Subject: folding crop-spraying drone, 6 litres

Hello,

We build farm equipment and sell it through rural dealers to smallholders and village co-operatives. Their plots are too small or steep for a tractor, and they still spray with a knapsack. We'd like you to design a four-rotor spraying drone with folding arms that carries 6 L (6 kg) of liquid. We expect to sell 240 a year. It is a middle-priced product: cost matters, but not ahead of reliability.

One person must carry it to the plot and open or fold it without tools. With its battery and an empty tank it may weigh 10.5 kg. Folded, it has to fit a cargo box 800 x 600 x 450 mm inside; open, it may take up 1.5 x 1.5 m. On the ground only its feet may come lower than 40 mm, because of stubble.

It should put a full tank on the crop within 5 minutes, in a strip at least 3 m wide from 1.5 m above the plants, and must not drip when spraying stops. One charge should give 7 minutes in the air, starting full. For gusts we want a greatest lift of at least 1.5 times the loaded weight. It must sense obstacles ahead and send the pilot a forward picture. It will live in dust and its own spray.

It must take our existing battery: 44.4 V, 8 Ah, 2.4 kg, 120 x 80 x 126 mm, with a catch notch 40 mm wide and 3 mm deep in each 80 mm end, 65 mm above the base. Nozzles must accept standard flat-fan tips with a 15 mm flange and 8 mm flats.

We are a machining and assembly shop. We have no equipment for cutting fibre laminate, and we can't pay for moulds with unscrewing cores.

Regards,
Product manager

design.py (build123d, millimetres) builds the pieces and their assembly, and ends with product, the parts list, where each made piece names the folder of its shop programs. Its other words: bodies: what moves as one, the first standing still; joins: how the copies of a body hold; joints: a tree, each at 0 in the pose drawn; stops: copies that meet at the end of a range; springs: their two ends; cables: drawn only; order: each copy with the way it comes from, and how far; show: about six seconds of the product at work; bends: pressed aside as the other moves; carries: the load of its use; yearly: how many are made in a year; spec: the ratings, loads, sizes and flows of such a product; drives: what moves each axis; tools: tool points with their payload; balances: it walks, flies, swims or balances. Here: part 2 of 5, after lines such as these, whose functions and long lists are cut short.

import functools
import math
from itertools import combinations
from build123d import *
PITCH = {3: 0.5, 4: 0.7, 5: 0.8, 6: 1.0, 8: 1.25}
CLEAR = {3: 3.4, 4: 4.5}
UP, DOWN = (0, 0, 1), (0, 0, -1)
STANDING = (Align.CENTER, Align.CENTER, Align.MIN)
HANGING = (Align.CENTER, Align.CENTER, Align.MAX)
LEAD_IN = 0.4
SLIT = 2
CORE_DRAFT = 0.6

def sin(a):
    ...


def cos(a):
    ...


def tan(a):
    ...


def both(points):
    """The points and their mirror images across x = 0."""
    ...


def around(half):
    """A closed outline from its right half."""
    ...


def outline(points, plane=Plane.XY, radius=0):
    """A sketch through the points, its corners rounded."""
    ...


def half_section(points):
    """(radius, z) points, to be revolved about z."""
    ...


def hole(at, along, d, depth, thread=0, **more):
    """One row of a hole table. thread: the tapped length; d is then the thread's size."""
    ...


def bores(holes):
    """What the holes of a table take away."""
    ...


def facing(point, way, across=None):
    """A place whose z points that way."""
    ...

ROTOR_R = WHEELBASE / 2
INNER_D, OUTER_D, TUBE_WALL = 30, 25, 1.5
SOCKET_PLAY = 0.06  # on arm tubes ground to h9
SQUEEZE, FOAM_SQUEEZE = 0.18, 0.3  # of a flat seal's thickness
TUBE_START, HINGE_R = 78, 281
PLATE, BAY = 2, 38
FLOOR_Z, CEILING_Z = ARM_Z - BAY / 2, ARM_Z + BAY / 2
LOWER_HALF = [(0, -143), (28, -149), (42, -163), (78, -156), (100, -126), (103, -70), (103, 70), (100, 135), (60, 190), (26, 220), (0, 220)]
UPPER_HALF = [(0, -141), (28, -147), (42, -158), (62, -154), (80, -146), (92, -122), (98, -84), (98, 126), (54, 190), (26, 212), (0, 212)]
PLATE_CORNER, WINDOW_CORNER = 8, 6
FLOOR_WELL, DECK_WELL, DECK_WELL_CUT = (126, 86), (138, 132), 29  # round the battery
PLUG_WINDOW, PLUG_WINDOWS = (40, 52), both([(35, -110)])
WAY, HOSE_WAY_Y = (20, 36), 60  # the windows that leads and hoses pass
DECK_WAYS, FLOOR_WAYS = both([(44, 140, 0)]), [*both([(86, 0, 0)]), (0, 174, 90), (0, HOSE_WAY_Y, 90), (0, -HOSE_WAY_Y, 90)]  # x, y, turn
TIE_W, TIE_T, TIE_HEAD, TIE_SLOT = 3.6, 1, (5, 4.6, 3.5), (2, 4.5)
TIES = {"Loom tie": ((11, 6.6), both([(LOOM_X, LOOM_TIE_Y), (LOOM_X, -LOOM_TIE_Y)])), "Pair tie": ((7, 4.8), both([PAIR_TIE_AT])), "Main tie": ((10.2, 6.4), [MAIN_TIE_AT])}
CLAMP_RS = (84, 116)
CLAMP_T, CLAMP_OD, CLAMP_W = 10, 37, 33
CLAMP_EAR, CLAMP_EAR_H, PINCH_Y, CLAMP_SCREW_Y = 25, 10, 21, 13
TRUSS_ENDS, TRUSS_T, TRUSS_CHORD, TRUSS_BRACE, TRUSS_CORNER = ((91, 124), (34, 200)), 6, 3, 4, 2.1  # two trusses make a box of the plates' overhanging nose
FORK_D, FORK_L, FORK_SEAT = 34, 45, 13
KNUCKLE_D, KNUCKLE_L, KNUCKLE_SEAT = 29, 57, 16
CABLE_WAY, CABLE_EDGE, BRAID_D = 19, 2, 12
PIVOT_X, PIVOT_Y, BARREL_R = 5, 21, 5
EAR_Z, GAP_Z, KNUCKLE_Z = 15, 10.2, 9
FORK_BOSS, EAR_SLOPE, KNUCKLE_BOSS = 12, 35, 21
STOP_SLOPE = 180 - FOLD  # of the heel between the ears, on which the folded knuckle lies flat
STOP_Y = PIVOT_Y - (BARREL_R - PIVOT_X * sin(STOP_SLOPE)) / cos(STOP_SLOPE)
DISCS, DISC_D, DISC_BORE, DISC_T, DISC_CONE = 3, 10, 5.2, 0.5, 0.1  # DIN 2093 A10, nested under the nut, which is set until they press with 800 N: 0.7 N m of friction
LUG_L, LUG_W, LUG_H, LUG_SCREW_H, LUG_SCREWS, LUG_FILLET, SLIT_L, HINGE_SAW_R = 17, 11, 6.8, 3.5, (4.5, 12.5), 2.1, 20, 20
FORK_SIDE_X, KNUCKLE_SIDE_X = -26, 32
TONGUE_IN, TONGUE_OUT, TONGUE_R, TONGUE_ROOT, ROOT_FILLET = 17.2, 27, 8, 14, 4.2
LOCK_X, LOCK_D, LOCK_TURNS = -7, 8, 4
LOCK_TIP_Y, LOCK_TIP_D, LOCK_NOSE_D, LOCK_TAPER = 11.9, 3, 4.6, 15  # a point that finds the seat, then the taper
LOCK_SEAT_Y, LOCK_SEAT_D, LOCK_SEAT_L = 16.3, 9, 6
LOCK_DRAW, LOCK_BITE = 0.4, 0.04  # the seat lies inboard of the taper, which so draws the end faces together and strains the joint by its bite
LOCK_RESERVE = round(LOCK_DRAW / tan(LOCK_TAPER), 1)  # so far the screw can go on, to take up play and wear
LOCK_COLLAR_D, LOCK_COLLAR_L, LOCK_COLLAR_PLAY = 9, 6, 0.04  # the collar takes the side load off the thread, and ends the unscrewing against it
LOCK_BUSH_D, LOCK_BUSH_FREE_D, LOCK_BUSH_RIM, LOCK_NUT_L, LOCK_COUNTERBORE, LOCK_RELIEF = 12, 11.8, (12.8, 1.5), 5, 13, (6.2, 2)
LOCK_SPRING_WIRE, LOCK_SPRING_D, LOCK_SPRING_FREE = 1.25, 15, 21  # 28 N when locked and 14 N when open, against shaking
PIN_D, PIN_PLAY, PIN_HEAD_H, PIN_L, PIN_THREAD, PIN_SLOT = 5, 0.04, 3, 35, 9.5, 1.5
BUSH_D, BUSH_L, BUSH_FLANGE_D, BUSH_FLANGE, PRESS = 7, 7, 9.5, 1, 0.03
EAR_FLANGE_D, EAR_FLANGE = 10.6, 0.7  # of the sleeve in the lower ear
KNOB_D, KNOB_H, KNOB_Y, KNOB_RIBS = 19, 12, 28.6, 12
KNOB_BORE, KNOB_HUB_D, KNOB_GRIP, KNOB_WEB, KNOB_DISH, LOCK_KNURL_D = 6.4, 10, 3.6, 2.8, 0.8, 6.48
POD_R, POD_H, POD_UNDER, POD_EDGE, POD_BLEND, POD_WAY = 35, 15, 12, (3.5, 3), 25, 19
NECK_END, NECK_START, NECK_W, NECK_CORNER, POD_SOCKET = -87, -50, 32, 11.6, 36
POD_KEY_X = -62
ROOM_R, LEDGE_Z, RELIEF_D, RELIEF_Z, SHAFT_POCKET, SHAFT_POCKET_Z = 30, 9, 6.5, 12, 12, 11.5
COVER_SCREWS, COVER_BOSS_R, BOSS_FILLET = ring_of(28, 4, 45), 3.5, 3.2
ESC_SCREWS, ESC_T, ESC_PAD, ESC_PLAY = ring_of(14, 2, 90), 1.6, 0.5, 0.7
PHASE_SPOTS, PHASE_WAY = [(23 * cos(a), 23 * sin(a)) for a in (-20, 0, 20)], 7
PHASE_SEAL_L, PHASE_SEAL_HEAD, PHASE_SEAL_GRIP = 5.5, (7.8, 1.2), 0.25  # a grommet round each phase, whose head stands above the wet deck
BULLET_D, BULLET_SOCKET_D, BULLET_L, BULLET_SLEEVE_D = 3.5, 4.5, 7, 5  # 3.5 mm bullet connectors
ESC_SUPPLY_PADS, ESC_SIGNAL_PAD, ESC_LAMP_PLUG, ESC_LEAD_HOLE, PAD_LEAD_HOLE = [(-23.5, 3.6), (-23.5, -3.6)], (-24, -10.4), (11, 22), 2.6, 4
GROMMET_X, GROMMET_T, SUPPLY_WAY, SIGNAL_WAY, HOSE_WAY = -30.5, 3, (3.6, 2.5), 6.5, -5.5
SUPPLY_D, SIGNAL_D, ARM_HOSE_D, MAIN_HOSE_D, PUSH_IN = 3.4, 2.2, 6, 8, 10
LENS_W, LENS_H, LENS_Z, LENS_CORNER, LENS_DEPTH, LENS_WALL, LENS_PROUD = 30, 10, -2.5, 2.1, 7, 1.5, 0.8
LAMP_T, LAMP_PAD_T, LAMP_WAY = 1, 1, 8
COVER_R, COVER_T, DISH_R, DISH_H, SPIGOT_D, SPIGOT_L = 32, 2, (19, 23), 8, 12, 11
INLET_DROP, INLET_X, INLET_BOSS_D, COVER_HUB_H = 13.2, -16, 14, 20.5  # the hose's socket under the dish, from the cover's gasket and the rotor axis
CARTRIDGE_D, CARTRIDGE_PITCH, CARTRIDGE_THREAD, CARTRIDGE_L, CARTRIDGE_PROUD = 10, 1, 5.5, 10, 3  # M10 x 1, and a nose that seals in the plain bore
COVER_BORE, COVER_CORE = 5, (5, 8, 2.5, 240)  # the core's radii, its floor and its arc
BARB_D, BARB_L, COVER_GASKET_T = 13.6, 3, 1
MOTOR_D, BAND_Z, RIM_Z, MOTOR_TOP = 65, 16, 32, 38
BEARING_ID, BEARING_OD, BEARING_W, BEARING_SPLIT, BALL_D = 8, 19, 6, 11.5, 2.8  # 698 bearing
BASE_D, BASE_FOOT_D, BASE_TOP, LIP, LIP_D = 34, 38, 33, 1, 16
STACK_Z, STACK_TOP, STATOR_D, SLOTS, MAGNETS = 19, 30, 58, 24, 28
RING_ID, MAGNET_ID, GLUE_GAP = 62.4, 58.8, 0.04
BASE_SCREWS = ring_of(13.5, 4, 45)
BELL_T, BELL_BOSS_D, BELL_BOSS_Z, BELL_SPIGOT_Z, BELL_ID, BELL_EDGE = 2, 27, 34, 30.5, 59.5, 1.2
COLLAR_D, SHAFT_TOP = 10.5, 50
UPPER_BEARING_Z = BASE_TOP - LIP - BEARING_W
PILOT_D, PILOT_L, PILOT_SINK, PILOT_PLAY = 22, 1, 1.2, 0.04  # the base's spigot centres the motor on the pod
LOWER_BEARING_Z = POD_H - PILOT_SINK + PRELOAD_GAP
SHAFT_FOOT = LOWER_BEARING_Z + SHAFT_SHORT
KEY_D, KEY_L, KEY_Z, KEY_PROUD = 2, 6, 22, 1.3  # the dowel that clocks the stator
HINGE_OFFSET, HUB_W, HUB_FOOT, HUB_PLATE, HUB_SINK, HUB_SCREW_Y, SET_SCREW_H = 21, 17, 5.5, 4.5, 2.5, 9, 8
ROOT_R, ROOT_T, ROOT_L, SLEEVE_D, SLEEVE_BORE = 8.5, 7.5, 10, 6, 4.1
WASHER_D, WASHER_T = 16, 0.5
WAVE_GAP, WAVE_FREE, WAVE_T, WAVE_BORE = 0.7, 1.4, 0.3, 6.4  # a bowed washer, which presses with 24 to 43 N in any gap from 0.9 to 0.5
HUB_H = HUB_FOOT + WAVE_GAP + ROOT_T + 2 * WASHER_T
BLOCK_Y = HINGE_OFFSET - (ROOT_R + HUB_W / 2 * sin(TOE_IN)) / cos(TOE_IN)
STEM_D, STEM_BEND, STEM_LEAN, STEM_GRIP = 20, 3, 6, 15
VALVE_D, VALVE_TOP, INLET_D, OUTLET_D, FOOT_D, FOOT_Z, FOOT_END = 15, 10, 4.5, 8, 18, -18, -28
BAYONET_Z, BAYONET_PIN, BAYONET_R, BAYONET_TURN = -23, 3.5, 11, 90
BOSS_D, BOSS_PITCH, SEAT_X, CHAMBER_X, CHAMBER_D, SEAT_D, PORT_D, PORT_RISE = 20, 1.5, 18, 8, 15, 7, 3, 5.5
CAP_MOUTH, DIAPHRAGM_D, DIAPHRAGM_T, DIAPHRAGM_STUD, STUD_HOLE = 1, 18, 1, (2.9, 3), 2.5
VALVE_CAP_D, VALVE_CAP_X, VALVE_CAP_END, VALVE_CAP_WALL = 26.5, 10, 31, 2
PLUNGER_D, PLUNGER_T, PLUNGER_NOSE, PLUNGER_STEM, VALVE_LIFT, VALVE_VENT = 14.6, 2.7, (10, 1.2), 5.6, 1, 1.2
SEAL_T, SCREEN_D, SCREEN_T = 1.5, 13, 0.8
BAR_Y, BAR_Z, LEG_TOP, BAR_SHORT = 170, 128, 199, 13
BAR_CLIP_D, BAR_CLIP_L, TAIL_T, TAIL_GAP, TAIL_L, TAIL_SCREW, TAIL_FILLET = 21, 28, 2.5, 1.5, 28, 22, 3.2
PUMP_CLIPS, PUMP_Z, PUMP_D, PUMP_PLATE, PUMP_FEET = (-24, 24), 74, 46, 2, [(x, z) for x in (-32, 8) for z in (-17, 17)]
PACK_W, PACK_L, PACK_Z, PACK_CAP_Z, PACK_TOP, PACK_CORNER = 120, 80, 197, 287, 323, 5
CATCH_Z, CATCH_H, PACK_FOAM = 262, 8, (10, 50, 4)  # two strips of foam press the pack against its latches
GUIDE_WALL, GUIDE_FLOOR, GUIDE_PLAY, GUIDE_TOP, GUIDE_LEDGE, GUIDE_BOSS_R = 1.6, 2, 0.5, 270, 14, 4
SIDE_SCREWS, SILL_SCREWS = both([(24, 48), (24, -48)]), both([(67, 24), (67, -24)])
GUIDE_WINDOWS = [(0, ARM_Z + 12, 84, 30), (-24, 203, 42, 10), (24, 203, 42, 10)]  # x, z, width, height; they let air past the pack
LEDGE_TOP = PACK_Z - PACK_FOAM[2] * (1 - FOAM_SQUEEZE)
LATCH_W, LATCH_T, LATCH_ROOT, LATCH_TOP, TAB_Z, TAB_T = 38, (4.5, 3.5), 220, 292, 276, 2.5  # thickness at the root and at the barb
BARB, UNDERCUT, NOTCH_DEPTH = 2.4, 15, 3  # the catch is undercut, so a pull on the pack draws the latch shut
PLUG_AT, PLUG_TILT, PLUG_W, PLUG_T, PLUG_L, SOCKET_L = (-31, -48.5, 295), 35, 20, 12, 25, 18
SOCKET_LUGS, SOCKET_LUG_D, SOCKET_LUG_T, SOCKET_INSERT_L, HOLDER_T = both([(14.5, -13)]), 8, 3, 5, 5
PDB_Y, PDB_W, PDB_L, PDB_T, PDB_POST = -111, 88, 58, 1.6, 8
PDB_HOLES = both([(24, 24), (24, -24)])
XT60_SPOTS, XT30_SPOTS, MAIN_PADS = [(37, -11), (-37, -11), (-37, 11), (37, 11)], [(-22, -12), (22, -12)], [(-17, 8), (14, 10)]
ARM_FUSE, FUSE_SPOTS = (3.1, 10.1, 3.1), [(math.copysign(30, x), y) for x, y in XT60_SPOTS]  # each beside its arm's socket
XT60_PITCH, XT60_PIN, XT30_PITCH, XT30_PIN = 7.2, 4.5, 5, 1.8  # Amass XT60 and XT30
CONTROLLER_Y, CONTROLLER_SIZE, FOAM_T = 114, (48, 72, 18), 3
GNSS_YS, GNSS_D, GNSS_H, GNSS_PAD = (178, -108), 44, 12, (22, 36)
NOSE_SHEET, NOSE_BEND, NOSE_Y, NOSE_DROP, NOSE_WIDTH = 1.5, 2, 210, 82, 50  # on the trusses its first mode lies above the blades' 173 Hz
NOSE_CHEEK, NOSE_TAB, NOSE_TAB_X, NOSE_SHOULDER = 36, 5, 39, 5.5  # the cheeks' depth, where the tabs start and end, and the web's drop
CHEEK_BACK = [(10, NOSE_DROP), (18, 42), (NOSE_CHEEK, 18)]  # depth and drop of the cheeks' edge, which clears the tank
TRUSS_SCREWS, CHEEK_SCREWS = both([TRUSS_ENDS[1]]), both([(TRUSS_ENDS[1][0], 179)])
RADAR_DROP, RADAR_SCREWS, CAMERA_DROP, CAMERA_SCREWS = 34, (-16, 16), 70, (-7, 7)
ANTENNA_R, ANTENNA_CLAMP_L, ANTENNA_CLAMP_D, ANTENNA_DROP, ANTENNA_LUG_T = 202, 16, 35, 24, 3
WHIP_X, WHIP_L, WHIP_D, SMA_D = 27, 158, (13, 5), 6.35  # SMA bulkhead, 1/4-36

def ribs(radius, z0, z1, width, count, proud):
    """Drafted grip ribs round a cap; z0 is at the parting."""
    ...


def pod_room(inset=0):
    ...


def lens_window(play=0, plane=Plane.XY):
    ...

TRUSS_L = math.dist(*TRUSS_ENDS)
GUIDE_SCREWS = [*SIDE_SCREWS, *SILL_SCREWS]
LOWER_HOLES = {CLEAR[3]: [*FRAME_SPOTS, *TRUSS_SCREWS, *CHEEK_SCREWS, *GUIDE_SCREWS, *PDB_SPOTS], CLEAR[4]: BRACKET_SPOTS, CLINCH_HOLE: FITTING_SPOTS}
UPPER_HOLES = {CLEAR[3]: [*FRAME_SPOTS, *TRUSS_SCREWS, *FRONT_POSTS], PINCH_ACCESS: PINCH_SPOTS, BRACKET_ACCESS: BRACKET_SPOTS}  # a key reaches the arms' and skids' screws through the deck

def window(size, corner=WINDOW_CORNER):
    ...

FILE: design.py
def deck_well():
    x, y = DECK_WELL[0] / 2, DECK_WELL[1] / 2
    return outline(around([(x - DECK_WELL_CUT, -y), (x, DECK_WELL_CUT - y), (x, y - DECK_WELL_CUT), (x - DECK_WELL_CUT, y)]), radius=WINDOW_CORNER)


def way_places(ways, z=0):
    return [Pos(x, y, z) * Rot(0, 0, turn) for x, y, turn in ways]


def frame_plate(half, windows, holes):
    """windows: each opening, and its places."""
    with BuildPart() as plate:
        with BuildSketch() as plan:
            add(outline(around(half)))
            fillet([v for v in plan.vertices() if abs(v.X) > 1 or v.Y < 0], PLATE_CORNER)
            for opening, places in windows:
                with Locations(*places):
                    add(opening, mode=Mode.SUBTRACT)
            for d, spots in holes.items():
                with Locations(*spots):
                    Circle(d / 2, mode=Mode.SUBTRACT)
        extrude(amount=PLATE)
    return plate.part


def make_lower_plate():
    return frame_plate(LOWER_HALF, [(window(FLOOR_WELL), [(0, 0)]), (window(WAY), way_places(FLOOR_WAYS))], LOWER_HOLES)


def make_upper_plate():
    slots = [(x + s * (width + TIE_SLOT[0]) / 2, y) for (width, height), spots in TIES.values() for x, y in spots for s in (1, -1)]
    return frame_plate(UPPER_HALF, [(deck_well(), [(0, 0)]), (window(PLUG_WINDOW), PLUG_WINDOWS), (window(WAY), way_places(DECK_WAYS)), (window(TIE_SLOT, 0.4), slots)], UPPER_HOLES)


TRUSS_POSTS = (-TRUSS_L / 2, 0, TRUSS_L / 2)
TRUSS_HOLES = [hole((x, 0, s * BAY / 2), (0, 0, -s), 3, 9, 7.5) for x in TRUSS_POSTS for s in (1, -1)]


def make_nose_truss():
    """Three tapped posts and two braces."""
    bay, height = TRUSS_L / 2 - TRUSS_T, BAY - 2 * TRUSS_CHORD
    with BuildSketch(Plane.XZ) as windows:
        for s in (1, -1):
            with Locations((s * TRUSS_L / 4, 0)):
                Rectangle(bay, height)
                Rectangle(math.hypot(bay, height) + TRUSS_BRACE, TRUSS_BRACE, s * math.degrees(math.atan2(height, bay)), mode=Mode.SUBTRACT)
        fillet(windows.vertices(), TRUSS_CORNER)
    with BuildPart() as truss:
        Box(TRUSS_L + TRUSS_T, TRUSS_T, BAY)
        extrude(windows.sketch, TRUSS_T, both=True, mode=Mode.SUBTRACT)
        add(bores(TRUSS_HOLES), mode=Mode.SUBTRACT)
    return truss.part


CLAMP_HOLES = [*[hole((0, y, s * BAY / 2), (0, 0, -s), 3, 7.8, 7) for s in (1, -1) for y in (CLAMP_SCREW_Y, -CLAMP_SCREW_Y)],
               hole((0, PINCH_Y, CLAMP_EAR_H / 2), DOWN, 3, CLAMP_EAR_H + 3, CLAMP_EAR_H + 1.5), hole((0, PINCH_Y, CLAMP_EAR_H / 2), DOWN, CLEAR[3], CLAMP_EAR_H / 2 - 0.2),
               hole((0, -CLAMP_OD / 2, 0), (0, 1, 0), 3, 8, 6)]


def make_root_clamp():
    with BuildPart() as clamp:
        with BuildSketch(Plane.YZ) as profile:
            Circle(CLAMP_OD / 2)
            RectangleRounded(CLAMP_W, BAY, 1)
            Rectangle(CLAMP_EAR, CLAMP_EAR_H, align=(Align.MIN, Align.CENTER))
            Circle((INNER_D + SOCKET_PLAY) / 2, mode=Mode.SUBTRACT)
            Rectangle(CLAMP_EAR, SLIT, align=(Align.MIN, Align.CENTER), mode=Mode.SUBTRACT)
        extrude(amount=CLAMP_T / 2, both=True)
        chamfer([e for e in clamp.edges().filter_by(GeomType.CIRCLE) if abs(e.radius - (INNER_D + SOCKET_PLAY) / 2) < 1e-4], 0.3)
        add(bores(CLAMP_HOLES), mode=Mode.SUBTRACT)
    return clamp.part


def arm_tube(d, length, holes):
    with BuildPart() as tube:
        with BuildSketch(Plane.YZ):
            Circle(d / 2)
            Circle(d / 2 - TUBE_WALL, mode=Mode.SUBTRACT)
        extrude(amount=length)
        add(bores(holes), mode=Mode.SUBTRACT)
    return tube.part


def cross_hole(x, d):
    return hole((x, d / 2, 0), (0, -1, 0), 3.1, d + 2)


INNER_L = HINGE_R - FORK_SEAT - TUBE_START
OUTER_L = ROTOR_R + NECK_END + POD_SOCKET - HINGE_R - KNUCKLE_SEAT
INNER_HOLES = [cross_hole(r - TUBE_START, INNER_D) for r in (CLAMP_RS[1], HINGE_R + FORK_SIDE_X)]
OUTER_HOLES = [cross_hole(KNUCKLE_SIDE_X - KNUCKLE_SEAT, OUTER_D), hole((ROTOR_R + POD_KEY_X - HINGE_R - KNUCKLE_SEAT, 0, -OUTER_D / 2), UP, 3.1, OUTER_D / 2)]


def make_inner_tube():
    return arm_tube(INNER_D, INNER_L, INNER_HOLES)


def make_outer_tube():
    return arm_tube(OUTER_D, OUTER_L, OUTER_HOLES)


SENSOR_SPOTS = [*[(x, -RADAR_DROP) for x in RADAR_SCREWS], *[(x, -CAMERA_DROP) for x in CAMERA_SCREWS]]
CHEEK_SIDE = [(0, -NOSE_SHOULDER), (0, -NOSE_DROP), *[(-depth, -drop) for depth, drop in CHEEK_BACK], (-NOSE_CHEEK, -NOSE_SHOULDER)]  # y, z


def folded_section(plane, corner, ends):
    """Two legs of the nose bracket's sheet, from the outside corner of their bend to their ends: the first leg runs along x."""
    (x, y), (x_end, y_end) = corner, ends
    inner = (x + math.copysign(NOSE_SHEET, x_end - x), y + math.copysign(NOSE_SHEET, y_end - y))
    with BuildSketch(plane) as section:
        add(outline([(x_end, y), corner, (x, y_end), (inner[0], y_end), inner, (x_end, inner[1])]))
        fillet(section.vertices().sort_by_distance(corner)[0], NOSE_BEND + NOSE_SHEET)
        fillet(section.vertices().sort_by_distance(inner)[0], NOSE_BEND)
    return section.sketch


def make_nose_bracket():
    """A channel whose cheeks end in tabs. The origin is where the plate's underside meets the plane of the web's front."""
    with BuildPart() as bracket:
        extrude(folded_section(Plane.XY, (NOSE_WIDTH / 2, 0), (0, -NOSE_CHEEK)), NOSE_DROP, dir=DOWN)
        extrude(outline(CHEEK_SIDE, Plane.YZ), NOSE_WIDTH, both=True, mode=Mode.INTERSECT)
        extrude(folded_section(Plane.XZ.offset(NOSE_TAB), (NOSE_WIDTH / 2 - NOSE_SHEET, 0), (NOSE_TAB_X, -NOSE_SHOULDER)), NOSE_CHEEK - NOSE_TAB, dir=(0, -1, 0))
        mirror(about=Plane.YZ)
        add(bores([*[hole((x, y - NOSE_Y, 0), DOWN, CLEAR[3], 2) for x, y in (*TRUSS_SCREWS, *CHEEK_SCREWS)], *[hole((x, 0, z), (0, -1, 0), CLEAR[3], 2) for x, z in SENSOR_SPOTS]]), mode=Mode.SUBTRACT)
    return bracket.part


PUMP_HANG = BAR_Z - TAIL_SCREW - PUMP_Z


def make_pump_plate():
    """The origin is behind the pump's axis."""
    with BuildPart() as plate:
        with BuildSketch():
            add(outline([(-40, -25), (16, -25), (34, PUMP_HANG - 12), (34, PUMP_HANG + 8), (-40, PUMP_HANG + 8)], radius=5))
            with Locations(*[(x, PUMP_HANG) for x in PUMP_CLIPS], *PUMP_FEET):
                Circle(CLEAR[4] / 2, mode=Mode.SUBTRACT)
            with Locations((-12, 0)):
                Circle(12, mode=Mode.SUBTRACT)
        extrude(amount=PUMP_PLATE)
    return plate.part


def plug_plane():
    return Plane(PLUG_AT, x_dir=(cos(PLUG_TILT), 0, -sin(PLUG_TILT)), z_dir=(sin(PLUG_TILT), 0, cos(PLUG_TILT)))


GUIDE_X, GUIDE_Y = PACK_W / 2 + GUIDE_PLAY, PACK_L / 2 + GUIDE_PLAY
GUIDE_BOSS_H = LATCH_ROOT - FLOOR_Z
GUIDE_HOLES = [hole((x, y, FLOOR_Z), UP, 2.3, GUIDE_BOSS_H) for x, y in GUIDE_SCREWS]
SOCKET_SEATS = [plug_plane().location * facing((x, 0, z), (0, -1, 0)) for x, z in SOCKET_LUGS]


def catch_z(x):
    """The height of the undercut face on which barb and pack meet."""
    return CATCH_Z - (PACK_W / 2 - x) * tan(UNDERCUT)


def make_battery_guide():
    with BuildPart() as guide:
        # a bucket that hangs through the lower plate, with a ledge for the pack at each end
        with BuildSketch(Plane.XY.offset(LEDGE_TOP - GUIDE_FLOOR)):
            RectangleRounded(2 * (GUIDE_X + GUIDE_WALL), 2 * (GUIDE_Y + GUIDE_WALL), PACK_CORNER + GUIDE_WALL)
            RectangleRounded(2 * (GUIDE_X - GUIDE_LEDGE), 2 * GUIDE_Y - GUIDE_LEDGE, PACK_CORNER, mode=Mode.SUBTRACT)
        extrude(amount=GUIDE_TOP - LEDGE_TOP + GUIDE_FLOOR)
        with BuildSketch(Plane.XY.offset(LEDGE_TOP)):
            RectangleRounded(2 * GUIDE_X, 2 * GUIDE_Y, PACK_CORNER)
        extrude(amount=GUIDE_TOP, mode=Mode.SUBTRACT)
        chamfer(guide.faces().sort_by(Axis.Z)[-1].inner_wires()[0].edges(), 1)
        with BuildSketch(Plane.XZ):
            for x, z, width, height in GUIDE_WINDOWS:
                with Locations((x, z)):
                    RectangleRounded(width, height, height / 4)
        extrude(amount=PACK_L, both=True, mode=Mode.SUBTRACT)
        # a latch in each end wall, with a thumb tab; it is rooted in a sill that is screwed to the plate
        for s in (1, -1):
            with Locations((s * GUIDE_X, 0, LATCH_ROOT)):
                Box(10, LATCH_W + 3, 80, align=STANDING, mode=Mode.SUBTRACT)
            (sill_x, sill_y), tip, (root, back) = SILL_SCREWS[0], PACK_W / 2 - BARB, (GUIDE_X + t for t in LATCH_T)
            with BuildSketch(Plane.XY.offset(FLOOR_Z)):
                with Locations((s * (GUIDE_X + sill_x + GUIDE_BOSS_R) / 2, 0)):
                    Rectangle(sill_x + GUIDE_BOSS_R - GUIDE_X, 2 * (sill_y + GUIDE_BOSS_R))
            extrude(amount=GUIDE_BOSS_H)
            latch = [(GUIDE_X, LATCH_ROOT), (GUIDE_X, catch_z(GUIDE_X)), (tip, catch_z(tip)), (tip, CATCH_Z + 0.6), (GUIDE_X, CATCH_Z + CATCH_H - 0.5), (GUIDE_X, TAB_Z), (root, LATCH_TOP),
                     (root + TAB_T, LATCH_TOP), (GUIDE_X + TAB_T, TAB_Z), (back, CATCH_Z), (root, LATCH_ROOT + 2), (root + 1, LATCH_ROOT)]
            extrude(outline([(s * x, z) for x, z in latch], Plane.XZ), LATCH_W / 2, both=True)
        for x, y in SIDE_SCREWS:
            with Locations((x, y, FLOOR_Z)):
                Cylinder(GUIDE_BOSS_R, GUIDE_BOSS_H, align=STANDING)
            with Locations((x, math.copysign(GUIDE_Y + 4, y), FLOOR_Z)):
                Box(6, 7, GUIDE_BOSS_H, align=STANDING)
        # an open holder, into which the power socket is laid from the tail with its leads on, and screwed
        (near, _, near_z), (far, _, far_z), r = *(seat.position for seat in SOCKET_SEATS), SOCKET_LUG_D / 2
        extrude(outline([(far - r, far_z), (far - r, GUIDE_TOP - 12), (near + r, GUIDE_TOP - 12), (near + r, near_z), (far + r, far_z + r)], Plane.XZ.offset(GUIDE_Y)), HOLDER_T, dir=(0, -1, 0))
        with Locations(*SOCKET_SEATS):
            Cylinder(r, -PLUG_AT[1] - GUIDE_Y, align=HANGING)
            Cylinder(2, SOCKET_INSERT_L + 1.5, align=HANGING, mode=Mode.SUBTRACT)
        with Locations(plug_plane()):
            Box(PLUG_W + 0.4, PLUG_T + 0.4, SOCKET_L + 0.2, align=HANGING, mode=Mode.SUBTRACT)
        add(bores(GUIDE_HOLES), mode=Mode.SUBTRACT)
    return guide.part


def make_battery_pad():
    with BuildPart() as pad:
        with BuildSketch():
            RectangleRounded(*PACK_FOAM[:2], 2)
        extrude(amount=PACK_FOAM[2])
    return pad.part


def foam_pad(size):
    with BuildPart() as pad:
        extrude(window(size, 4), FOAM_T)
    return pad.part


def make_controller_pad():
    return foam_pad((CONTROLLER_SIZE[0] - 2, CONTROLLER_SIZE[1] - 12))


def make_antenna_pad():
    """Lifts the tail's antenna over the trims of the windows beside it."""
    return foam_pad(GNSS_PAD)


ANTENNA_BOSS = INNER_D / 2 + 4
ANTENNA_HOLES = [hole((0, s * ANTENNA_BOSS, 0), (0, -s, 0), 4, 8) for s in (1, -1)]


def make_antenna_clamp():
    with BuildPart() as clamp:
        with BuildSketch(Plane.YZ):
            Circle(ANTENNA_CLAMP_D / 2)
        extrude(amount=ANTENNA_CLAMP_L / 2, both=True)
        with BuildSketch(Plane.XZ):
            Circle(4)
        extrude(amount=ANTENNA_BOSS, both=True)
        with BuildSketch(Plane.YZ.offset(-ANTENNA_LUG_T)):
            SlotArc(Edge.make_line((0, 0), (0, -ANTENNA_DROP)), 13)
        extrude(amount=ANTENNA_LUG_T)
        Cylinder(INNER_D / 2 + 0.1, ANTENNA_CLAMP_L, rotation=(0, 90, 0), mode=Mode.SUBTRACT)
        add(bores([*ANTENNA_HOLES, hole((0, 0, -ANTENNA_DROP), (-1, 0, 0), SMA_D + 0.25, ANTENNA_LUG_T)]), mode=Mode.SUBTRACT)
    return clamp.part


# ================================================================ arm hinge
def lug_screws(end, d):
    """Where the two pinch screws cross a socket's lug."""
    return [(end - math.copysign(x, end), d / 2 + LUG_SCREW_H) for x in LUG_SCREWS]


def socket_holes(end, d, side_x):
    return [*[hole((x, LUG_W / 2, z), (0, -1, 0), 3, LUG_W + 3, LUG_W + 1.5) for x, z in lug_screws(end, d)],
            *[hole((x, LUG_W / 2, z), (0, -1, 0), CLEAR[3], LUG_W / 2 - 0.2) for x, z in lug_screws(end, d)],
            *[hole((side_x, s * d / 2, 0), (0, -s, 0), 3, 7, 5) for s in (1, -1)]]


def slit_path(end, tube_d):
    """The way of the saw's centre, in x and z."""
    way, z = math.copysign(1, end), tube_d / 2 - 4 + HINGE_SAW_R
    return (end + way * HINGE_SAW_R, z), (end - way * SLIT_L, z)


def socket(end, d, tube_d, seat, side_x):
    """A slit sleeve from the split to its end, and what is bored and slit out of it."""
    way = math.copysign(1, end)
    with BuildPart() as sleeve:
        with BuildSketch(Plane.YZ):
            Circle(d / 2)
        extrude(amount=end)
        with BuildSketch(Plane.YZ.offset(end)) as lug:
            Circle(d / 2)
            Rectangle(LUG_W, d / 2 + LUG_H, align=(Align.CENTER, Align.MIN))
            fillet([v for v in lug.vertices() if 0 < v.Y < d / 2], LUG_FILLET)
        extrude(amount=-way * LUG_L)
    with BuildPart() as hollow:
        r = (tube_d + SOCKET_PLAY) / 2
        with BuildSketch() as section:
            add(outline([(-way, 0), (-way, CABLE_WAY / 2 + 2 * CABLE_EDGE), (0, CABLE_WAY / 2 + 2 * CABLE_EDGE), (0, CABLE_WAY / 2), (way * seat, CABLE_WAY / 2), (way * seat, r),
                         (end - way * LEAD_IN, r), (end, r + LEAD_IN), (end, 0)]))
            fillet(section.vertices().sort_by_distance((0, CABLE_WAY / 2))[0], CABLE_EDGE)  # the leads are drawn over this edge
        revolve(axis=Axis.X)
        with BuildSketch(Plane.XZ):
            SlotArc(Edge.make_line(*slit_path(end, tube_d)), 2 * HINGE_SAW_R)
        extrude(amount=SLIT / 2, both=True)
    return sleeve.part, [hollow.part, *bores(socket_holes(end, d, side_x))]


def barrel_outline(root, tip, slope):
    """The pivot's barrel with a flank that leans down by slope from its top to x = tip, and a foot through the points of root."""
    way = math.copysign(1, tip - PIVOT_X)
    touch = (PIVOT_X + way * BARREL_R * sin(slope), PIVOT_Y + BARREL_R * cos(slope))
    with BuildSketch() as plan:
        add(outline([(tip, 0), (tip, touch[1] - abs(tip - touch[0]) * tan(slope)), touch, *root]))
        with Locations((PIVOT_X, PIVOT_Y)):
            Circle(BARREL_R)
    return plan.sketch


LOCK_SEAT_X = LOCK_X - LOCK_DRAW - LOCK_BITE
LOCK_SEAT = hole((LOCK_SEAT_X, -FORK_D / 2, 0), (0, 1, 0), LOCK_SEAT_D, FORK_D / 2 - LOCK_SEAT_Y + LOCK_SEAT_L)


def make_hinge_fork():
    sleeve, hollows = socket(-FORK_L, FORK_D, INNER_D, FORK_SEAT, FORK_SIDE_X)
    ear = barrel_outline([(PIVOT_X, PIVOT_Y - BARREL_R), (0, PIVOT_Y - BARREL_R), (0, 0)], -FORK_BOSS, EAR_SLOPE)
    with BuildPart() as fork:
        add(sleeve)
        for z in (GAP_Z, -EAR_Z):
            extrude(ear.moved(Pos(0, 0, z)), EAR_Z - GAP_Z, dir=UP)
        extrude(outline([(0, 0), (0, STOP_Y), (-FORK_BOSS, STOP_Y + FORK_BOSS * tan(STOP_SLOPE)), (-FORK_BOSS, 0)]), GAP_Z, both=True)
        add(hollows, mode=Mode.SUBTRACT)
        add(bores([hole((PIVOT_X, PIVOT_Y, EAR_Z), DOWN, BUSH_D, 2 * EAR_Z), LOCK_SEAT]), mode=Mode.SUBTRACT)
    return fork.part


LOCK_HOLES = [hole((LOCK_X, -TONGUE_IN, 0), (0, -1, 0), d, depth) for d, depth in ((LOCK_BUSH_D, TONGUE_OUT - TONGUE_IN), (LOCK_COUNTERBORE, LOCK_BUSH_RIM[1]))]


def make_hinge_knuckle():
    sleeve, hollows = socket(KNUCKLE_L, KNUCKLE_D, OUTER_D, KNUCKLE_SEAT, KNUCKLE_SIDE_X)
    with BuildPart() as knuckle:
        add(sleeve)
        # barrel and tongue are blended into the sleeve, then trimmed in plan
        for y, low, high, length, plan in ((PIVOT_Y + BARREL_R, -KNUCKLE_Z, KNUCKLE_Z, KNUCKLE_BOSS, barrel_outline([(0, PIVOT_Y), (0, 0)], KNUCKLE_BOSS, 0)),
                                           (-TONGUE_OUT, -TONGUE_R, TONGUE_R, TONGUE_ROOT, outline([(0, 0), (0, -TONGUE_OUT), (4, -TONGUE_OUT), (TONGUE_ROOT, -KNUCKLE_D / 2 - 1), (TONGUE_ROOT, 0)]))):
            with BuildSketch(Plane.YZ) as root:
                Circle(KNUCKLE_D / 2)
                with Locations((y / 2, (low + high) / 2)):
                    Rectangle(abs(y), high - low)
                fillet([v for v in root.vertices() if min(abs(v.Y - low), abs(v.Y - high)) < 1e-6 and abs(v.X) < KNUCKLE_D / 2], ROOT_FILLET)
            blended = extrude(amount=length, mode=Mode.PRIVATE)
            add(blended & extrude(plan, KNUCKLE_D, both=True, mode=Mode.PRIVATE))
        with BuildSketch(Plane.XZ.offset(TONGUE_IN)):
            with Locations((LOCK_X, 0)):
                Circle(TONGUE_R)
                Rectangle(-LOCK_X, 2 * TONGUE_R, align=(Align.MIN, Align.CENTER))
        extrude(amount=TONGUE_OUT - TONGUE_IN)
        add(hollows, mode=Mode.SUBTRACT)
        add(bores([hole((PIVOT_X, PIVOT_Y, KNUCKLE_Z), DOWN, BUSH_D, 2 * KNUCKLE_Z), *LOCK_HOLES]), mode=Mode.SUBTRACT)
    return knuckle.part


def turned(points):
    with BuildPart() as piece:
        revolve(half_section(points), Axis.Z)
    return piece.part


THRUST_Z, NUT_Z = KNUCKLE_Z + BUSH_FLANGE, EAR_Z + EAR_FLANGE + DISCS * DISC_T + DISC_CONE
PIN_R, PIN_HEAD_D, PIN_HEAD_L = (PIN_D - PIN_PLAY) / 2, BUSH_D - PIN_PLAY, EAR_Z + PIN_HEAD_H - THRUST_Z
EAR_SLEEVE_L = EAR_Z - THRUST_Z


def make_pivot_pin():
    """z = 0 bears on the upper bush: the head slides in its ear, so that the nut's springs squeeze the knuckle and not the fork."""
    r = PIN_HEAD_D / 2
    with BuildPart() as pin:
        revolve(half_section([(0, PIN_HEAD_L), (r - 0.3, PIN_HEAD_L), (r, PIN_HEAD_L - 0.3), (r, 0.2), (r - 0.2, 0), (PIN_R, 0), (PIN_R, 0.5 - PIN_L), (PIN_R - 0.5, -PIN_L), (0, -PIN_L)]), Axis.Z)
        with Locations((0, 0, PIN_HEAD_L)):
            Box(PIN_HEAD_D + 2, PIN_SLOT, PIN_SLOT, align=HANGING, mode=Mode.SUBTRACT)
    return pin.part


def flanged_bush(flange_d, flange, length):
    """z = 0 is under the flange."""
    r, rim = (BUSH_D + PRESS) / 2, flange_d / 2
    return turned([(PIN_D / 2, flange), (rim - 0.3, flange), (rim, flange - 0.3), (rim, 0), (r, 0), (r, 0.3 - length), (r - 0.3, -length), (PIN_D / 2, -length)])


def make_pivot_bush():
    return flanged_bush(BUSH_FLANGE_D, BUSH_FLANGE, BUSH_L)


def make_ear_sleeve():
    """Its end stands proud of the lower ear as the thrust face, and its flange seats the disc springs."""
    return flanged_bush(EAR_FLANGE_D, EAR_FLANGE, EAR_SLEEVE_L)


def make_pivot_spring():
    """z = 0 is the rim."""
    r, bore = DISC_D / 2, DISC_BORE / 2
    return turned([(bore, DISC_CONE), (r, 0), (r, DISC_T), (bore, DISC_CONE + DISC_T)])


def taper_d(y):
    """The locked screw's taper, at that distance from the arm's axis."""
    return LOCK_NOSE_D + 2 * (y - LOCK_NOSE_Y) * tan(LOCK_TAPER)


LOCK_NOSE_Y, LOCK_NECK_Y, LOCK_RUN_D = LOCK_TIP_Y + (LOCK_NOSE_D - LOCK_TIP_D) / 2, LOCK_SEAT_Y + LOCK_RESERVE, LOCK_COLLAR_D - LOCK_COLLAR_PLAY
LOCK_COLLAR_Y = round(LOCK_NECK_Y + (LOCK_RUN_D - taper_d(LOCK_NECK_Y)) / 2, 1)
LOCK_SHOULDER_Y, LOCK_END_Y = LOCK_COLLAR_Y + LOCK_COLLAR_L, KNOB_Y + KNOB_H - KNOB_DISH
LOCK_STOP_Y = LOCK_SHOULDER_Y + LOCK_TURNS * PITCH[LOCK_D]
LOCK_BUSH_L, LOCK_SPRING_L = LOCK_STOP_Y + LOCK_NUT_L - TONGUE_IN, KNOB_Y + KNOB_H - KNOB_WEB - TONGUE_OUT
# diameter, and distance from the arm's axis
LOCK_NOSE = [(LOCK_TIP_D, LOCK_TIP_Y), (LOCK_NOSE_D, LOCK_NOSE_Y), (taper_d(LOCK_NECK_Y), LOCK_NECK_Y), (LOCK_RUN_D, LOCK_COLLAR_Y), (LOCK_RUN_D, LOCK_SHOULDER_Y)]
LOCK_STEM = [(LOCK_D, LOCK_END_Y - KNOB_GRIP - 0.5), (LOCK_D - 1, LOCK_END_Y - KNOB_GRIP), (LOCK_KNURL_D, LOCK_END_Y - KNOB_GRIP), (LOCK_KNURL_D, LOCK_END_Y - 0.3), (LOCK_KNURL_D - 0.6, LOCK_END_Y)]
LOCK_END_HOLE = hole((0, 0, LOCK_END_Y), DOWN, 4, 9, 7.5)

# diameter, and depth from the mouth
LOCK_BORE = [(taper_d(LOCK_SEAT_Y - depth) + 2 * LOCK_DRAW, depth) for depth in (0, LOCK_SEAT_L)]


def make_lock_screw():
    """Taper, collar, M8 and a knurl for the knob; z is the distance from the arm's axis. It is screwed in from the inside, so it can't be lost."""
    neck, width = LOCK_RELIEF
    relief = [(neck, LOCK_SHOULDER_Y), (neck, LOCK_SHOULDER_Y + width), (LOCK_D, LOCK_SHOULDER_Y + width)]
    with BuildPart() as screw:
        revolve(half_section([(0, LOCK_TIP_Y), *[(d / 2, y) for d, y in (*LOCK_NOSE, *relief, *LOCK_STEM)], (0, LOCK_END_Y)]), Axis.Z)
        add(bores([LOCK_END_HOLE]), mode=Mode.SUBTRACT)
    return screw.part


def make_lock_bush():
    """Guide and nut in one. z = 0 is its rim, which lies in the tongue's inner face and takes the taper's thrust."""
    r, (rim_d, rim), guide, stop = (LOCK_BUSH_D + PRESS) / 2, LOCK_BUSH_RIM, LOCK_COLLAR_D / 2, LOCK_STOP_Y - TONGUE_IN
    grip, free = TONGUE_OUT - TONGUE_IN, LOCK_BUSH_FREE_D / 2
    return turned([(guide + 0.3, 0), (rim_d / 2, 0), (rim_d / 2, rim), (r, rim), (r, grip), (free, grip + LEAD_IN), (free, LOCK_BUSH_L - LEAD_IN), (free - LEAD_IN, LOCK_BUSH_L),
                   (LOCK_D / 2, LOCK_BUSH_L), (LOCK_D / 2, stop), (guide, stop), (guide, 0.3)])


def make_lock_seat():
    """z = 0 is its mouth."""
    r = (LOCK_SEAT_D + PRESS) / 2
    return turned([*[(d / 2, -depth) for d, depth in LOCK_BORE], (r - LEAD_IN, -LOCK_SEAT_L), (r, LEAD_IN - LOCK_SEAT_L), (r, 0)])


def make_knob():
    """z = 0 is the rim of the skirt that covers the spring."""
    r, room, roof, floor = KNOB_D / 2, LOCK_SPRING_D / 2 + 0.3, KNOB_H - KNOB_WEB, KNOB_H - KNOB_DISH
    with BuildPart() as knob:
        revolve(half_section([(room + roof * tan(CORE_DRAFT), 0), (r, 0), (r - 0.3, KNOB_H - 1), (r - 1.3, KNOB_H), (KNOB_HUB_D / 2 + KNOB_DISH, KNOB_H), (KNOB_HUB_D / 2, floor), (KNOB_BORE / 2, floor),
                              (KNOB_BORE / 2, floor - KNOB_GRIP), (KNOB_HUB_D / 2, floor - KNOB_GRIP), (KNOB_HUB_D / 2 + 0.5, roof), (room, roof)]), Axis.Z)
        add(ribs(r, 0, KNOB_H - 1.5, 2.4, KNOB_RIBS, 0.9))
    return knob.part


# ================================================================ motor
BASE_HOLES = [*[hole((x, y, POD_H), UP, 3, 8, 6.5) for x, y in BASE_SCREWS], hole((BASE_D / 2, 0, KEY_Z), (-1, 0, 0), KEY_D, KEY_L - KEY_PROUD, reamed=True)]
BELL_HOLES = [hole((0, s * HUB_SCREW_Y, MOTOR_TOP), DOWN, 3, 8, 6) for s in (1, -1)]
SHAFT_HOLES = [hole((0, 0, SHAFT_TOP), DOWN, 4, 11.5, 9.5), hole((0, 0, SHAFT_FOOT), UP, 5, 11, 8.5)]
TIGHT_SEAT, SLIDING_SEAT = BEARING_OD - 0.02, BEARING_OD + 0.01  # N7, which by itself grips a C3 bearing through 48 K of rise, and H6
SLIDING_SEAT_Z, PILOT_Z = LOWER_BEARING_Z + BEARING_W + 2, POD_H - PILOT_L


def make_motor_base():
    """The upper bearing is pressed in with retaining compound; the lower one slides, so that the wave spring reaches it."""
    r, seat, pilot = (BASE_D - GLUE_GAP) / 2, TIGHT_SEAT / 2, (PILOT_D - PILOT_PLAY) / 2
    with BuildPart() as base:
        revolve(half_section([(SLIDING_SEAT / 2 + 0.3, PILOT_Z), (pilot - 0.3, PILOT_Z), (pilot, PILOT_Z + 0.3), (pilot, POD_H), (BASE_FOOT_D / 2, POD_H), (BASE_FOOT_D / 2, STACK_Z), (r, STACK_Z),
                              (r, BASE_TOP - 0.5), (r - 0.5, BASE_TOP), (LIP_D / 2, BASE_TOP), (LIP_D / 2, BASE_TOP - LIP), (seat, BASE_TOP - LIP), (seat, SLIDING_SEAT_Z + 0.3),
                              (SLIDING_SEAT / 2, SLIDING_SEAT_Z), (SLIDING_SEAT / 2, PILOT_Z + 0.3)]), Axis.Z)
        add(bores(BASE_HOLES), mode=Mode.SUBTRACT)
    return base.part


def ring(bore, outside, height):
    with BuildPart() as piece:
        with BuildSketch():
            Circle(outside / 2)
            if bore:
                Circle(bore / 2, mode=Mode.SUBTRACT)
        extrude(amount=height)
    return piece.part


def bearing_ring(bore, outside, ball_d, mode):
    """The row of balls goes with the outer ring, and runs in the inner ring's raceway."""
    with BuildPart() as piece:
        add(ring(bore, outside, BEARING_W))
        with Locations((0, 0, BEARING_W / 2)):
            Torus((BEARING_ID + BEARING_OD) / 4, ball_d / 2, mode=mode)
    return piece.part


SPACER_H, SPACER_BORE = UPPER_BEARING_Z - LOWER_BEARING_Z - BEARING_W, BEARING_ID + 0.1


def make_bearing_spacer():
    """Between the inner rings."""
    return ring(SPACER_BORE, COLLAR_D, SPACER_H)


def make_shaft():
    r, tight, foot = BEARING_ID / 2, (BEARING_ID + PRESS) / 2, BASE_TOP - LIP
    with BuildPart() as shaft:
        revolve(half_section([(0, SHAFT_FOOT), (r - 0.3, SHAFT_FOOT), (r, SHAFT_FOOT + 0.3), (r, foot), (COLLAR_D / 2, foot), (COLLAR_D / 2, BELL_BOSS_Z), (tight, BELL_BOSS_Z), (tight, MOTOR_TOP),
                              (r - 0.02, MOTOR_TOP), (r - 0.02, SHAFT_TOP - LEAD_IN), (r - 0.02 - LEAD_IN, SHAFT_TOP), (0, SHAFT_TOP)]), Axis.Z)
        add(bores(SHAFT_HOLES), mode=Mode.SUBTRACT)
    return shaft.part


def make_bell():
    r, spigot, under = MOTOR_D / 2, (RING_ID - GLUE_GAP) / 2, MOTOR_TOP - BELL_T
    with BuildPart() as bell:
        revolve(half_section([(BEARING_ID / 2, MOTOR_TOP), (r - BELL_EDGE, MOTOR_TOP), (r, MOTOR_TOP - BELL_EDGE), (r, RIM_Z), (spigot, RIM_Z), (spigot, BELL_SPIGOT_Z + 0.3),
                              (spigot - 0.3, BELL_SPIGOT_Z), (BELL_ID / 2, BELL_SPIGOT_Z), (BELL_ID / 2, under), (BELL_BOSS_D / 2, under), (BELL_BOSS_D / 2, BELL_BOSS_Z),
                              (BEARING_ID / 2, BELL_BOSS_Z)]), Axis.Z)
        add(bores(BELL_HOLES), mode=Mode.SUBTRACT)
    return bell.part


def make_stator():
    with BuildPart() as stator:
        with BuildSketch(Plane.XY.offset(STACK_Z)):
            Circle(STATOR_D / 2)
            Circle(BASE_D / 2, mode=Mode.SUBTRACT)
            with PolarLocations(STATOR_D / 2 - 4, SLOTS, 180 / SLOTS):
                Rectangle(9, 1.2, mode=Mode.SUBTRACT)
            with Locations((BASE_D / 2, 0)):
                Rectangle(2 * KEY_PROUD + 0.4, KEY_D + 0.1, mode=Mode.SUBTRACT)
        extrude(amount=STACK_TOP - STACK_Z)
        with Locations((0, 0, (STACK_Z + STACK_TOP) / 2)):
            with PolarLocations(STATOR_D / 2 - 5, SLOTS):
                Box(6.5, 4, STACK_TOP - STACK_Z + 5)
        # the phases end in sleeved bullet pins, which plug into the speed controller
        pin, sleeve = BULLET_D / 2, BULLET_SLEEVE_D / 2
        with Locations(*[(x, y, LEDGE_Z) for x, y in PHASE_SPOTS]):
            add(turned([(0, -BULLET_L), (pin, -BULLET_L), (pin, 0), (sleeve - 0.5, 0), (sleeve, 1), (sleeve, STACK_Z - 1 - LEDGE_Z), (0, STACK_Z - 1 - LEDGE_Z)]))
    return stator.part


def make_phase_seal():
    """z = 0 lies on the pod's deck. Drawn free: its wall is squeezed by a fifth between the hole and the phase's sleeve."""
    r, bore, (head_d, head) = (PHASE_WAY + PHASE_SEAL_GRIP) / 2, (BULLET_SLEEVE_D - PHASE_SEAL_GRIP) / 2, PHASE_SEAL_HEAD
    return turned([(bore, head), (bore + 0.5, head), (head_d / 2, head / 2), (head_d / 2, 0), (r, 0), (r, 0.6 - PHASE_SEAL_L), (r - 0.4, -PHASE_SEAL_L), (bore, -PHASE_SEAL_L)])


def make_magnet_ring():
    with BuildPart() as band:
        with BuildSketch(Plane.XY.offset(BAND_Z)):
            Circle(MOTOR_D / 2)
            Circle(RING_ID / 2, mode=Mode.SUBTRACT)
        extrude(amount=RIM_Z - BAND_Z)
        with Locations((0, 0, STACK_Z)):
            with PolarLocations(MAGNET_ID / 2, MAGNETS):
                Box((RING_ID - MAGNET_ID) / 2 + 0.2, 5.4, STACK_TOP - STACK_Z, align=(Align.MIN, Align.CENTER, Align.MIN))
    return band.part


# ================================================================ hub: z = 0 on the bell
PIVOTS = [(0, HINGE_OFFSET), (0, -HINGE_OFFSET)]
HUB_SCREWS = [(0, HUB_SCREW_Y), (0, -HUB_SCREW_Y)]  # these carry the torque; the screws on the axis only take the lift
SET_SCREW_HOLES = [hole((s * HUB_W / 2, 0, SET_SCREW_H), (-s, 0, 0), 3, 7.5, 5.5) for s in (1, -1)]


def hub_plan():
    with BuildSketch() as plan:
        SlotCenterToCenter(2 * HINGE_OFFSET, HUB_W, rotation=90)
    return plan.sketch


def make_hub():
    with BuildPart() as hub:
        extrude(hub_plan(), HUB_FOOT)
        Box(HUB_W, 2 * BLOCK_Y, HUB_H, align=STANDING)
        add(bores([hole((0, 0, 0), UP, BEARING_ID, HUB_H), *[hole((x, y, 0), UP, 3.2, HUB_H) for x, y in HUB_SCREWS],
                   *[hole((x, y, 0), UP, 4, HUB_FOOT, HUB_FOOT) for x, y in PIVOTS], *SET_SCREW_HOLES]), mode=Mode.SUBTRACT)
    return hub.part


HUB_PLATE_HOLES = {(4.2, 8): [(0, 0), *PIVOTS], (3.2, 6): HUB_SCREWS}


def make_hub_plate():
    with BuildPart() as plate:
        extrude(hub_plan(), HUB_PLATE)
        chamfer(plate.faces().sort_by(Axis.Z)[-1].edges(), 1)
        for (d, sink), spots in HUB_PLATE_HOLES.items():
            with Locations(*[(x, y, HUB_PLATE) for x, y in spots]):
                CounterBoreHole(d / 2, sink / 2, HUB_SINK)
    return plate.part


SLEEVE_L = HUB_H - HUB_FOOT  # the screw tightens on it, and only the spring washer presses the blade


def make_blade_sleeve():
    return ring(SLEEVE_BORE, SLEEVE_D, SLEEVE_L)


def make_blade_spring():
    """Drawn a little higher than it sits. Its edges stand on the hub, and its crown presses the shim."""
    bow = WAVE_GAP + 0.2 - WAVE_T
    radius = (WASHER_D ** 2 / 4 + bow ** 2) / (2 * bow)
    with BuildPart() as spring:
        with BuildSketch(Plane.XZ):
            with Locations((0, bow - radius)):
                Circle(radius + WAVE_T)
                Circle(radius, mode=Mode.SUBTRACT)
        extrude(amount=WASHER_D, both=True)
        add(ring(WAVE_BORE, WASHER_D, WAVE_FREE), mode=Mode.INTERSECT)
    return spring.part


# ================================================================ pod cover and lamp
COVER_Z = -POD_UNDER - COVER_GASKET_T * (1 - SQUEEZE)
SPIGOT_END = -COVER_HUB_H - SPIGOT_L


def barb(end, way):
    """(radius, z) points of a spigot's barb for 12 mm hose, from its tip; way is where the spigot's root lies."""
    return [(SPIGOT_D / 2 - 0.6, end), (BARB_D / 2, end + way * (BARB_L - 0.5)), (BARB_D / 2, end + way * BARB_L), (SPIGOT_D / 2, end + way * (BARB_L + 0.3))]


def cover_cores():
    """The hollow in the hub, the bore of the barb, and the cartridge's seat with the cross bore: a pin of the mould each."""
    inner, outer, floor, arc = COVER_CORE
    with BuildPart() as hollow:
        revolve(half_section([(inner - 0.1, -COVER_T), (inner + 0.1, floor - COVER_HUB_H), (outer - 0.1, floor - COVER_HUB_H), (outer + 0.1, -COVER_T)]).rotate(Axis.Z, -arc / 2), Axis.Z, arc)
    r, top, seat = COVER_BORE / 2, COVER_BORE / 2 + 0.5 - INLET_DROP, (CARTRIDGE_D - CARTRIDGE_PITCH) / 2
    bore = turned([(0, SPIGOT_END), (r + 0.7, SPIGOT_END), (r + 0.5, top), (0, top)])
    floor_x = INLET_X + CARTRIDGE_L
    port = about_x([(INLET_X, 0), (INLET_X, seat), (floor_x, seat), (floor_x, r), (0, r - 0.1), (0, 0)])
    return hollow.part, bore, port.moved(Pos(0, 0, -INLET_DROP))


def pod_cover_blank():
    """As moulded. The dish is unpierced, and the liquid goes from the socket to the barb beneath it, in the open."""
    floor, r, hub, boss = -DISH_H + COVER_T, SPIGOT_D / 2, STEM_D / 2, INLET_BOSS_D / 2
    with BuildPart() as cover:
        revolve(half_section([(0, floor), (DISH_R[0] - 1, floor), (DISH_R[1] - 1, 0), (COVER_R, 0), (COVER_R - 0.2, -COVER_T), (DISH_R[1], -COVER_T), (DISH_R[0], -DISH_H), (hub, -DISH_H),
                              (hub, -COVER_HUB_H), (r, -COVER_HUB_H), *reversed(barb(SPIGOT_END, 1)), (0, SPIGOT_END)]), Axis.Z)
        with Locations(facing((0, 0, -INLET_DROP), (-1, 0, 0))):
            Cone(boss + 0.1, boss - 0.1, -INLET_X, align=STANDING)
        add([*cover_cores(), *bores([hole((x, y, 0), DOWN, CLEAR[3], COVER_T) for x, y in COVER_SCREWS])], mode=Mode.SUBTRACT)
    return cover.part


INLET_HOLE = hole((INLET_X, 0, -INLET_DROP), (1, 0, 0), CARTRIDGE_D, CARTRIDGE_THREAD + 3, CARTRIDGE_THREAD + 1.5, pitch=CARTRIDGE_PITCH)


def make_pod_cover():
    """z = 0 against its gasket."""
    with BuildPart() as cover:
        add(pod_cover_blank())
        add(bores([INLET_HOLE]), mode=Mode.SUBTRACT)
    return cover.part


def make_cover_gasket():
    with BuildPart() as gasket:
        with BuildSketch():
            Circle(COVER_R)
            add(pod_room(), mode=Mode.SUBTRACT)
            with Locations(*COVER_SCREWS):
                Circle(CLEAR[3] / 2, mode=Mode.SUBTRACT)
        extrude(amount=COVER_GASKET_T)
    return gasket.part


def make_inlet_cartridge():
    """z = 0 is the mouth of its seat; the release collar stands clear of it. It is screwed home by a key in its bore."""
    r, hose, top, floor, nose = CARTRIDGE_D / 2, ARM_HOSE_D / 2, CARTRIDGE_PROUD, CARTRIDGE_PROUD - PUSH_IN, (CARTRIDGE_D - CARTRIDGE_PITCH) / 2
    with BuildPart() as cartridge:
        revolve(half_section([(0, -CARTRIDGE_L), (nose - LEAD_IN, -CARTRIDGE_L), (nose, LEAD_IN - CARTRIDGE_L), (nose, -CARTRIDGE_THREAD), (r, -CARTRIDGE_THREAD), (r, 0), (hose + 1, 0),
                              (hose + 1, top / 2), (r - 0.5, top / 2), (r - 0.5, top), (hose, top), (hose, floor), (0, floor)]), Axis.Z)
        with BuildSketch():
            RegularPolygon(hose - 1, 6, major_radius=False)
        extrude(amount=-CARTRIDGE_L, mode=Mode.SUBTRACT)
    return cartridge.part


def make_grommet():
    """Shuts the pod's cable way and grips the leads; y is up."""
    with BuildPart() as grommet:
        with BuildSketch():
            Circle(POD_WAY / 2 + 0.25)
            for spots, d in ((both([SUPPLY_WAY]), SUPPLY_D), ([(0, SIGNAL_WAY)], SIGNAL_D)):
                with Locations(*spots):
                    Circle(d / 2, mode=Mode.SUBTRACT)
        extrude(amount=GROMMET_T)
    return grommet.part


LAMP_PAD_SET = LAMP_PAD_T * (1 - FOAM_SQUEEZE)
LENS_L = LENS_DEPTH - LAMP_PAD_SET - LAMP_T + LENS_PROUD


def make_lens():
    """z = 0 is its rim, which presses the lamp board on its pad."""
    with BuildPart() as lens:
        loft([lens_window(0.05), lens_window(0.15, Plane.XY.offset(LENS_L))], ruled=True)
        chamfer(lens.faces().sort_by(Axis.Z)[-1].edges(), 0.5)
        loft([lens_window(LENS_WALL - 0.2), lens_window(LENS_WALL - 0.1, Plane.XY.offset(LENS_L - LENS_WALL))], ruled=True, mode=Mode.SUBTRACT)
    return lens.part


LAMP_LEADS, LAMP_LEAD_D, LAMP_LEAD_HOLE = both([(1.6, -1.8)]), 1.2, 0.8


def make_lamp_board():
    with BuildPart() as board:
        extrude(lens_window(0.2), LAMP_T)
        with Locations(*LAMP_LEADS):
            Hole(LAMP_LEAD_HOLE / 2)
    return board.part


def make_lamp_pad():
    """Keeps the board off the pod's metal, and tight under the lens."""
    with BuildPart() as pad:
        with BuildSketch():
            add(lens_window(0.1))
            Circle(LAMP_WAY / 2 - 0.5, mode=Mode.SUBTRACT)
        extrude(amount=LAMP_PAD_T)
    return pad.part


def board_blank(plan, holes, thickness):
    with BuildPart() as board:
        with BuildSketch():
            add(plan)
            with Locations(*holes):
                Circle(1.6, mode=Mode.SUBTRACT)
        extrude(amount=thickness)
    return board.part


def esc_blank(thickness, phase_hole, lead_hole, leads):
    """It is fitted face down, so its y is the pod's -y."""
    with BuildPart() as blank:
        add(board_blank(pod_room(ESC_PLAY), ESC_SCREWS, thickness))
        with Locations(*PHASE_SPOTS):
            Hole(phase_hole / 2)
        with Locations(*[(x, -y) for x, y in leads]):
            Hole(lead_hole / 2)
    return blank.part


BULLET_HOLE = BULLET_SOCKET_D + 0.1


def make_speed_controller():
    return esc_blank(ESC_T, BULLET_HOLE, ESC_LEAD_HOLE, ESC_SUPPLY_PADS)


def make_heat_pad():
    """It is the second seal round the phase pins."""
    return esc_blank(ESC_PAD, BULLET_D - 0.2, PAD_LEAD_HOLE, [*ESC_SUPPLY_PADS, ESC_SIGNAL_PAD])


def pdb_outline():
    return around([(PDB_W / 2 - 2, -PDB_L / 2), (PDB_W / 2, -PDB_L / 2 + 2), (PDB_W / 2, PDB_L / 2 - 2), (PDB_W / 2 - 2, PDB_L / 2)])


def make_distribution_board():
    with BuildPart() as board:
        add(board_blank(outline(pdb_outline()), PDB_HOLES, PDB_T))
        with Locations(*MAIN_PADS, *[(x, y + s * XT60_PITCH / 2) for x, y in XT60_SPOTS for s in (1, -1)]):
            Hole(XT60_PIN / 2)
        with Locations(*[(x + s * XT30_PITCH / 2, y) for x, y in XT30_SPOTS for s in (1, -1)]):
            Hole(XT30_PIN / 2)
    return board.part


def make_arm_fuse():
    with BuildPart() as fuse:
        Box(*ARM_FUSE, align=STANDING)
    return fuse.part


# ================================================================ nozzle: a bought holder with its anti-drip valve and quick cap
def about_x(points):
    """A solid from (x, radius) points, turned about the valve's axis."""
    return Solid.revolve(outline(points).face(), 360, Axis.X)


def valve_cores():
    """The inlet, the outlet and the diaphragm's chamber with its two ports."""
    top = VALVE_TOP + STEM_GRIP
    inlet = turned([(0, top), (INLET_D / 2, top), (INLET_D / 2, PORT_RISE - 2), (0, PORT_RISE - 2)])
    outlet = turned([(0, FOOT_END), (SCREEN_D / 2 + 0.15, FOOT_END), (SCREEN_D / 2 + 0.1, FOOT_END + SCREEN_T), (OUTLET_D / 2 + 1.5, FOOT_END + SCREEN_T), (OUTLET_D / 2 + 1.3, FOOT_Z),
                     (OUTLET_D / 2 + 0.1, FOOT_Z + 2), (OUTLET_D / 2 - 0.1, 2), (0, 2)])
    with BuildPart() as chamber:
        add(about_x([(SEAT_X, CHAMBER_D / 2), (CHAMBER_X, CHAMBER_D / 2 - 0.2), (CHAMBER_X, SEAT_D / 2 + 0.2), (SEAT_X, SEAT_D / 2)]))
        for z, start in ((0, SEAT_X), (PORT_RISE, CHAMBER_X + 1)):
            with Locations(facing((0, 0, z), (1, 0, 0))):
                Cone(PORT_D / 2 - 0.2, PORT_D / 2, start, align=STANDING)
    return inlet, outlet, chamber.part


def make_valve_body():
    r, top = VALVE_D / 2, VALVE_TOP + STEM_GRIP
    with BuildPart() as valve:
        revolve(half_section([(0, top), *barb(top, -1), (SPIGOT_D / 2, VALVE_TOP), (r, VALVE_TOP - 1), (r, FOOT_Z + 1), (FOOT_D / 2, FOOT_Z),
                              (FOOT_D / 2, FOOT_END + 0.8), (FOOT_D / 2 - 0.8, FOOT_END), (0, FOOT_END)]), Axis.Z)
        add(about_x([(0, 0), (0, r - 0.5), (CHAMBER_X - 5, r - 0.5), (CHAMBER_X - 1, BOSS_D / 2), (SEAT_X - 0.8, BOSS_D / 2), (SEAT_X, BOSS_D / 2 - 0.8), (SEAT_X, 0)]))
        with Locations((0, 0, BAYONET_Z)):
            Cylinder(BAYONET_PIN / 2, 2 * BAYONET_R, rotation=(90, 0, 0))
        add(valve_cores(), mode=Mode.SUBTRACT)
    return valve.part


PLUNGER_X = SEAT_X + DIAPHRAGM_T * (1 - SQUEEZE)
VALVE_CAP_L, VALVE_CAP_SEAT = VALVE_CAP_END - VALVE_CAP_X, PLUNGER_X - VALVE_CAP_X
SPRING_L = VALVE_CAP_END - VALVE_CAP_WALL - PLUNGER_X - PLUNGER_T
PLUNGER_L = PLUNGER_T + SPRING_L - VALVE_LIFT
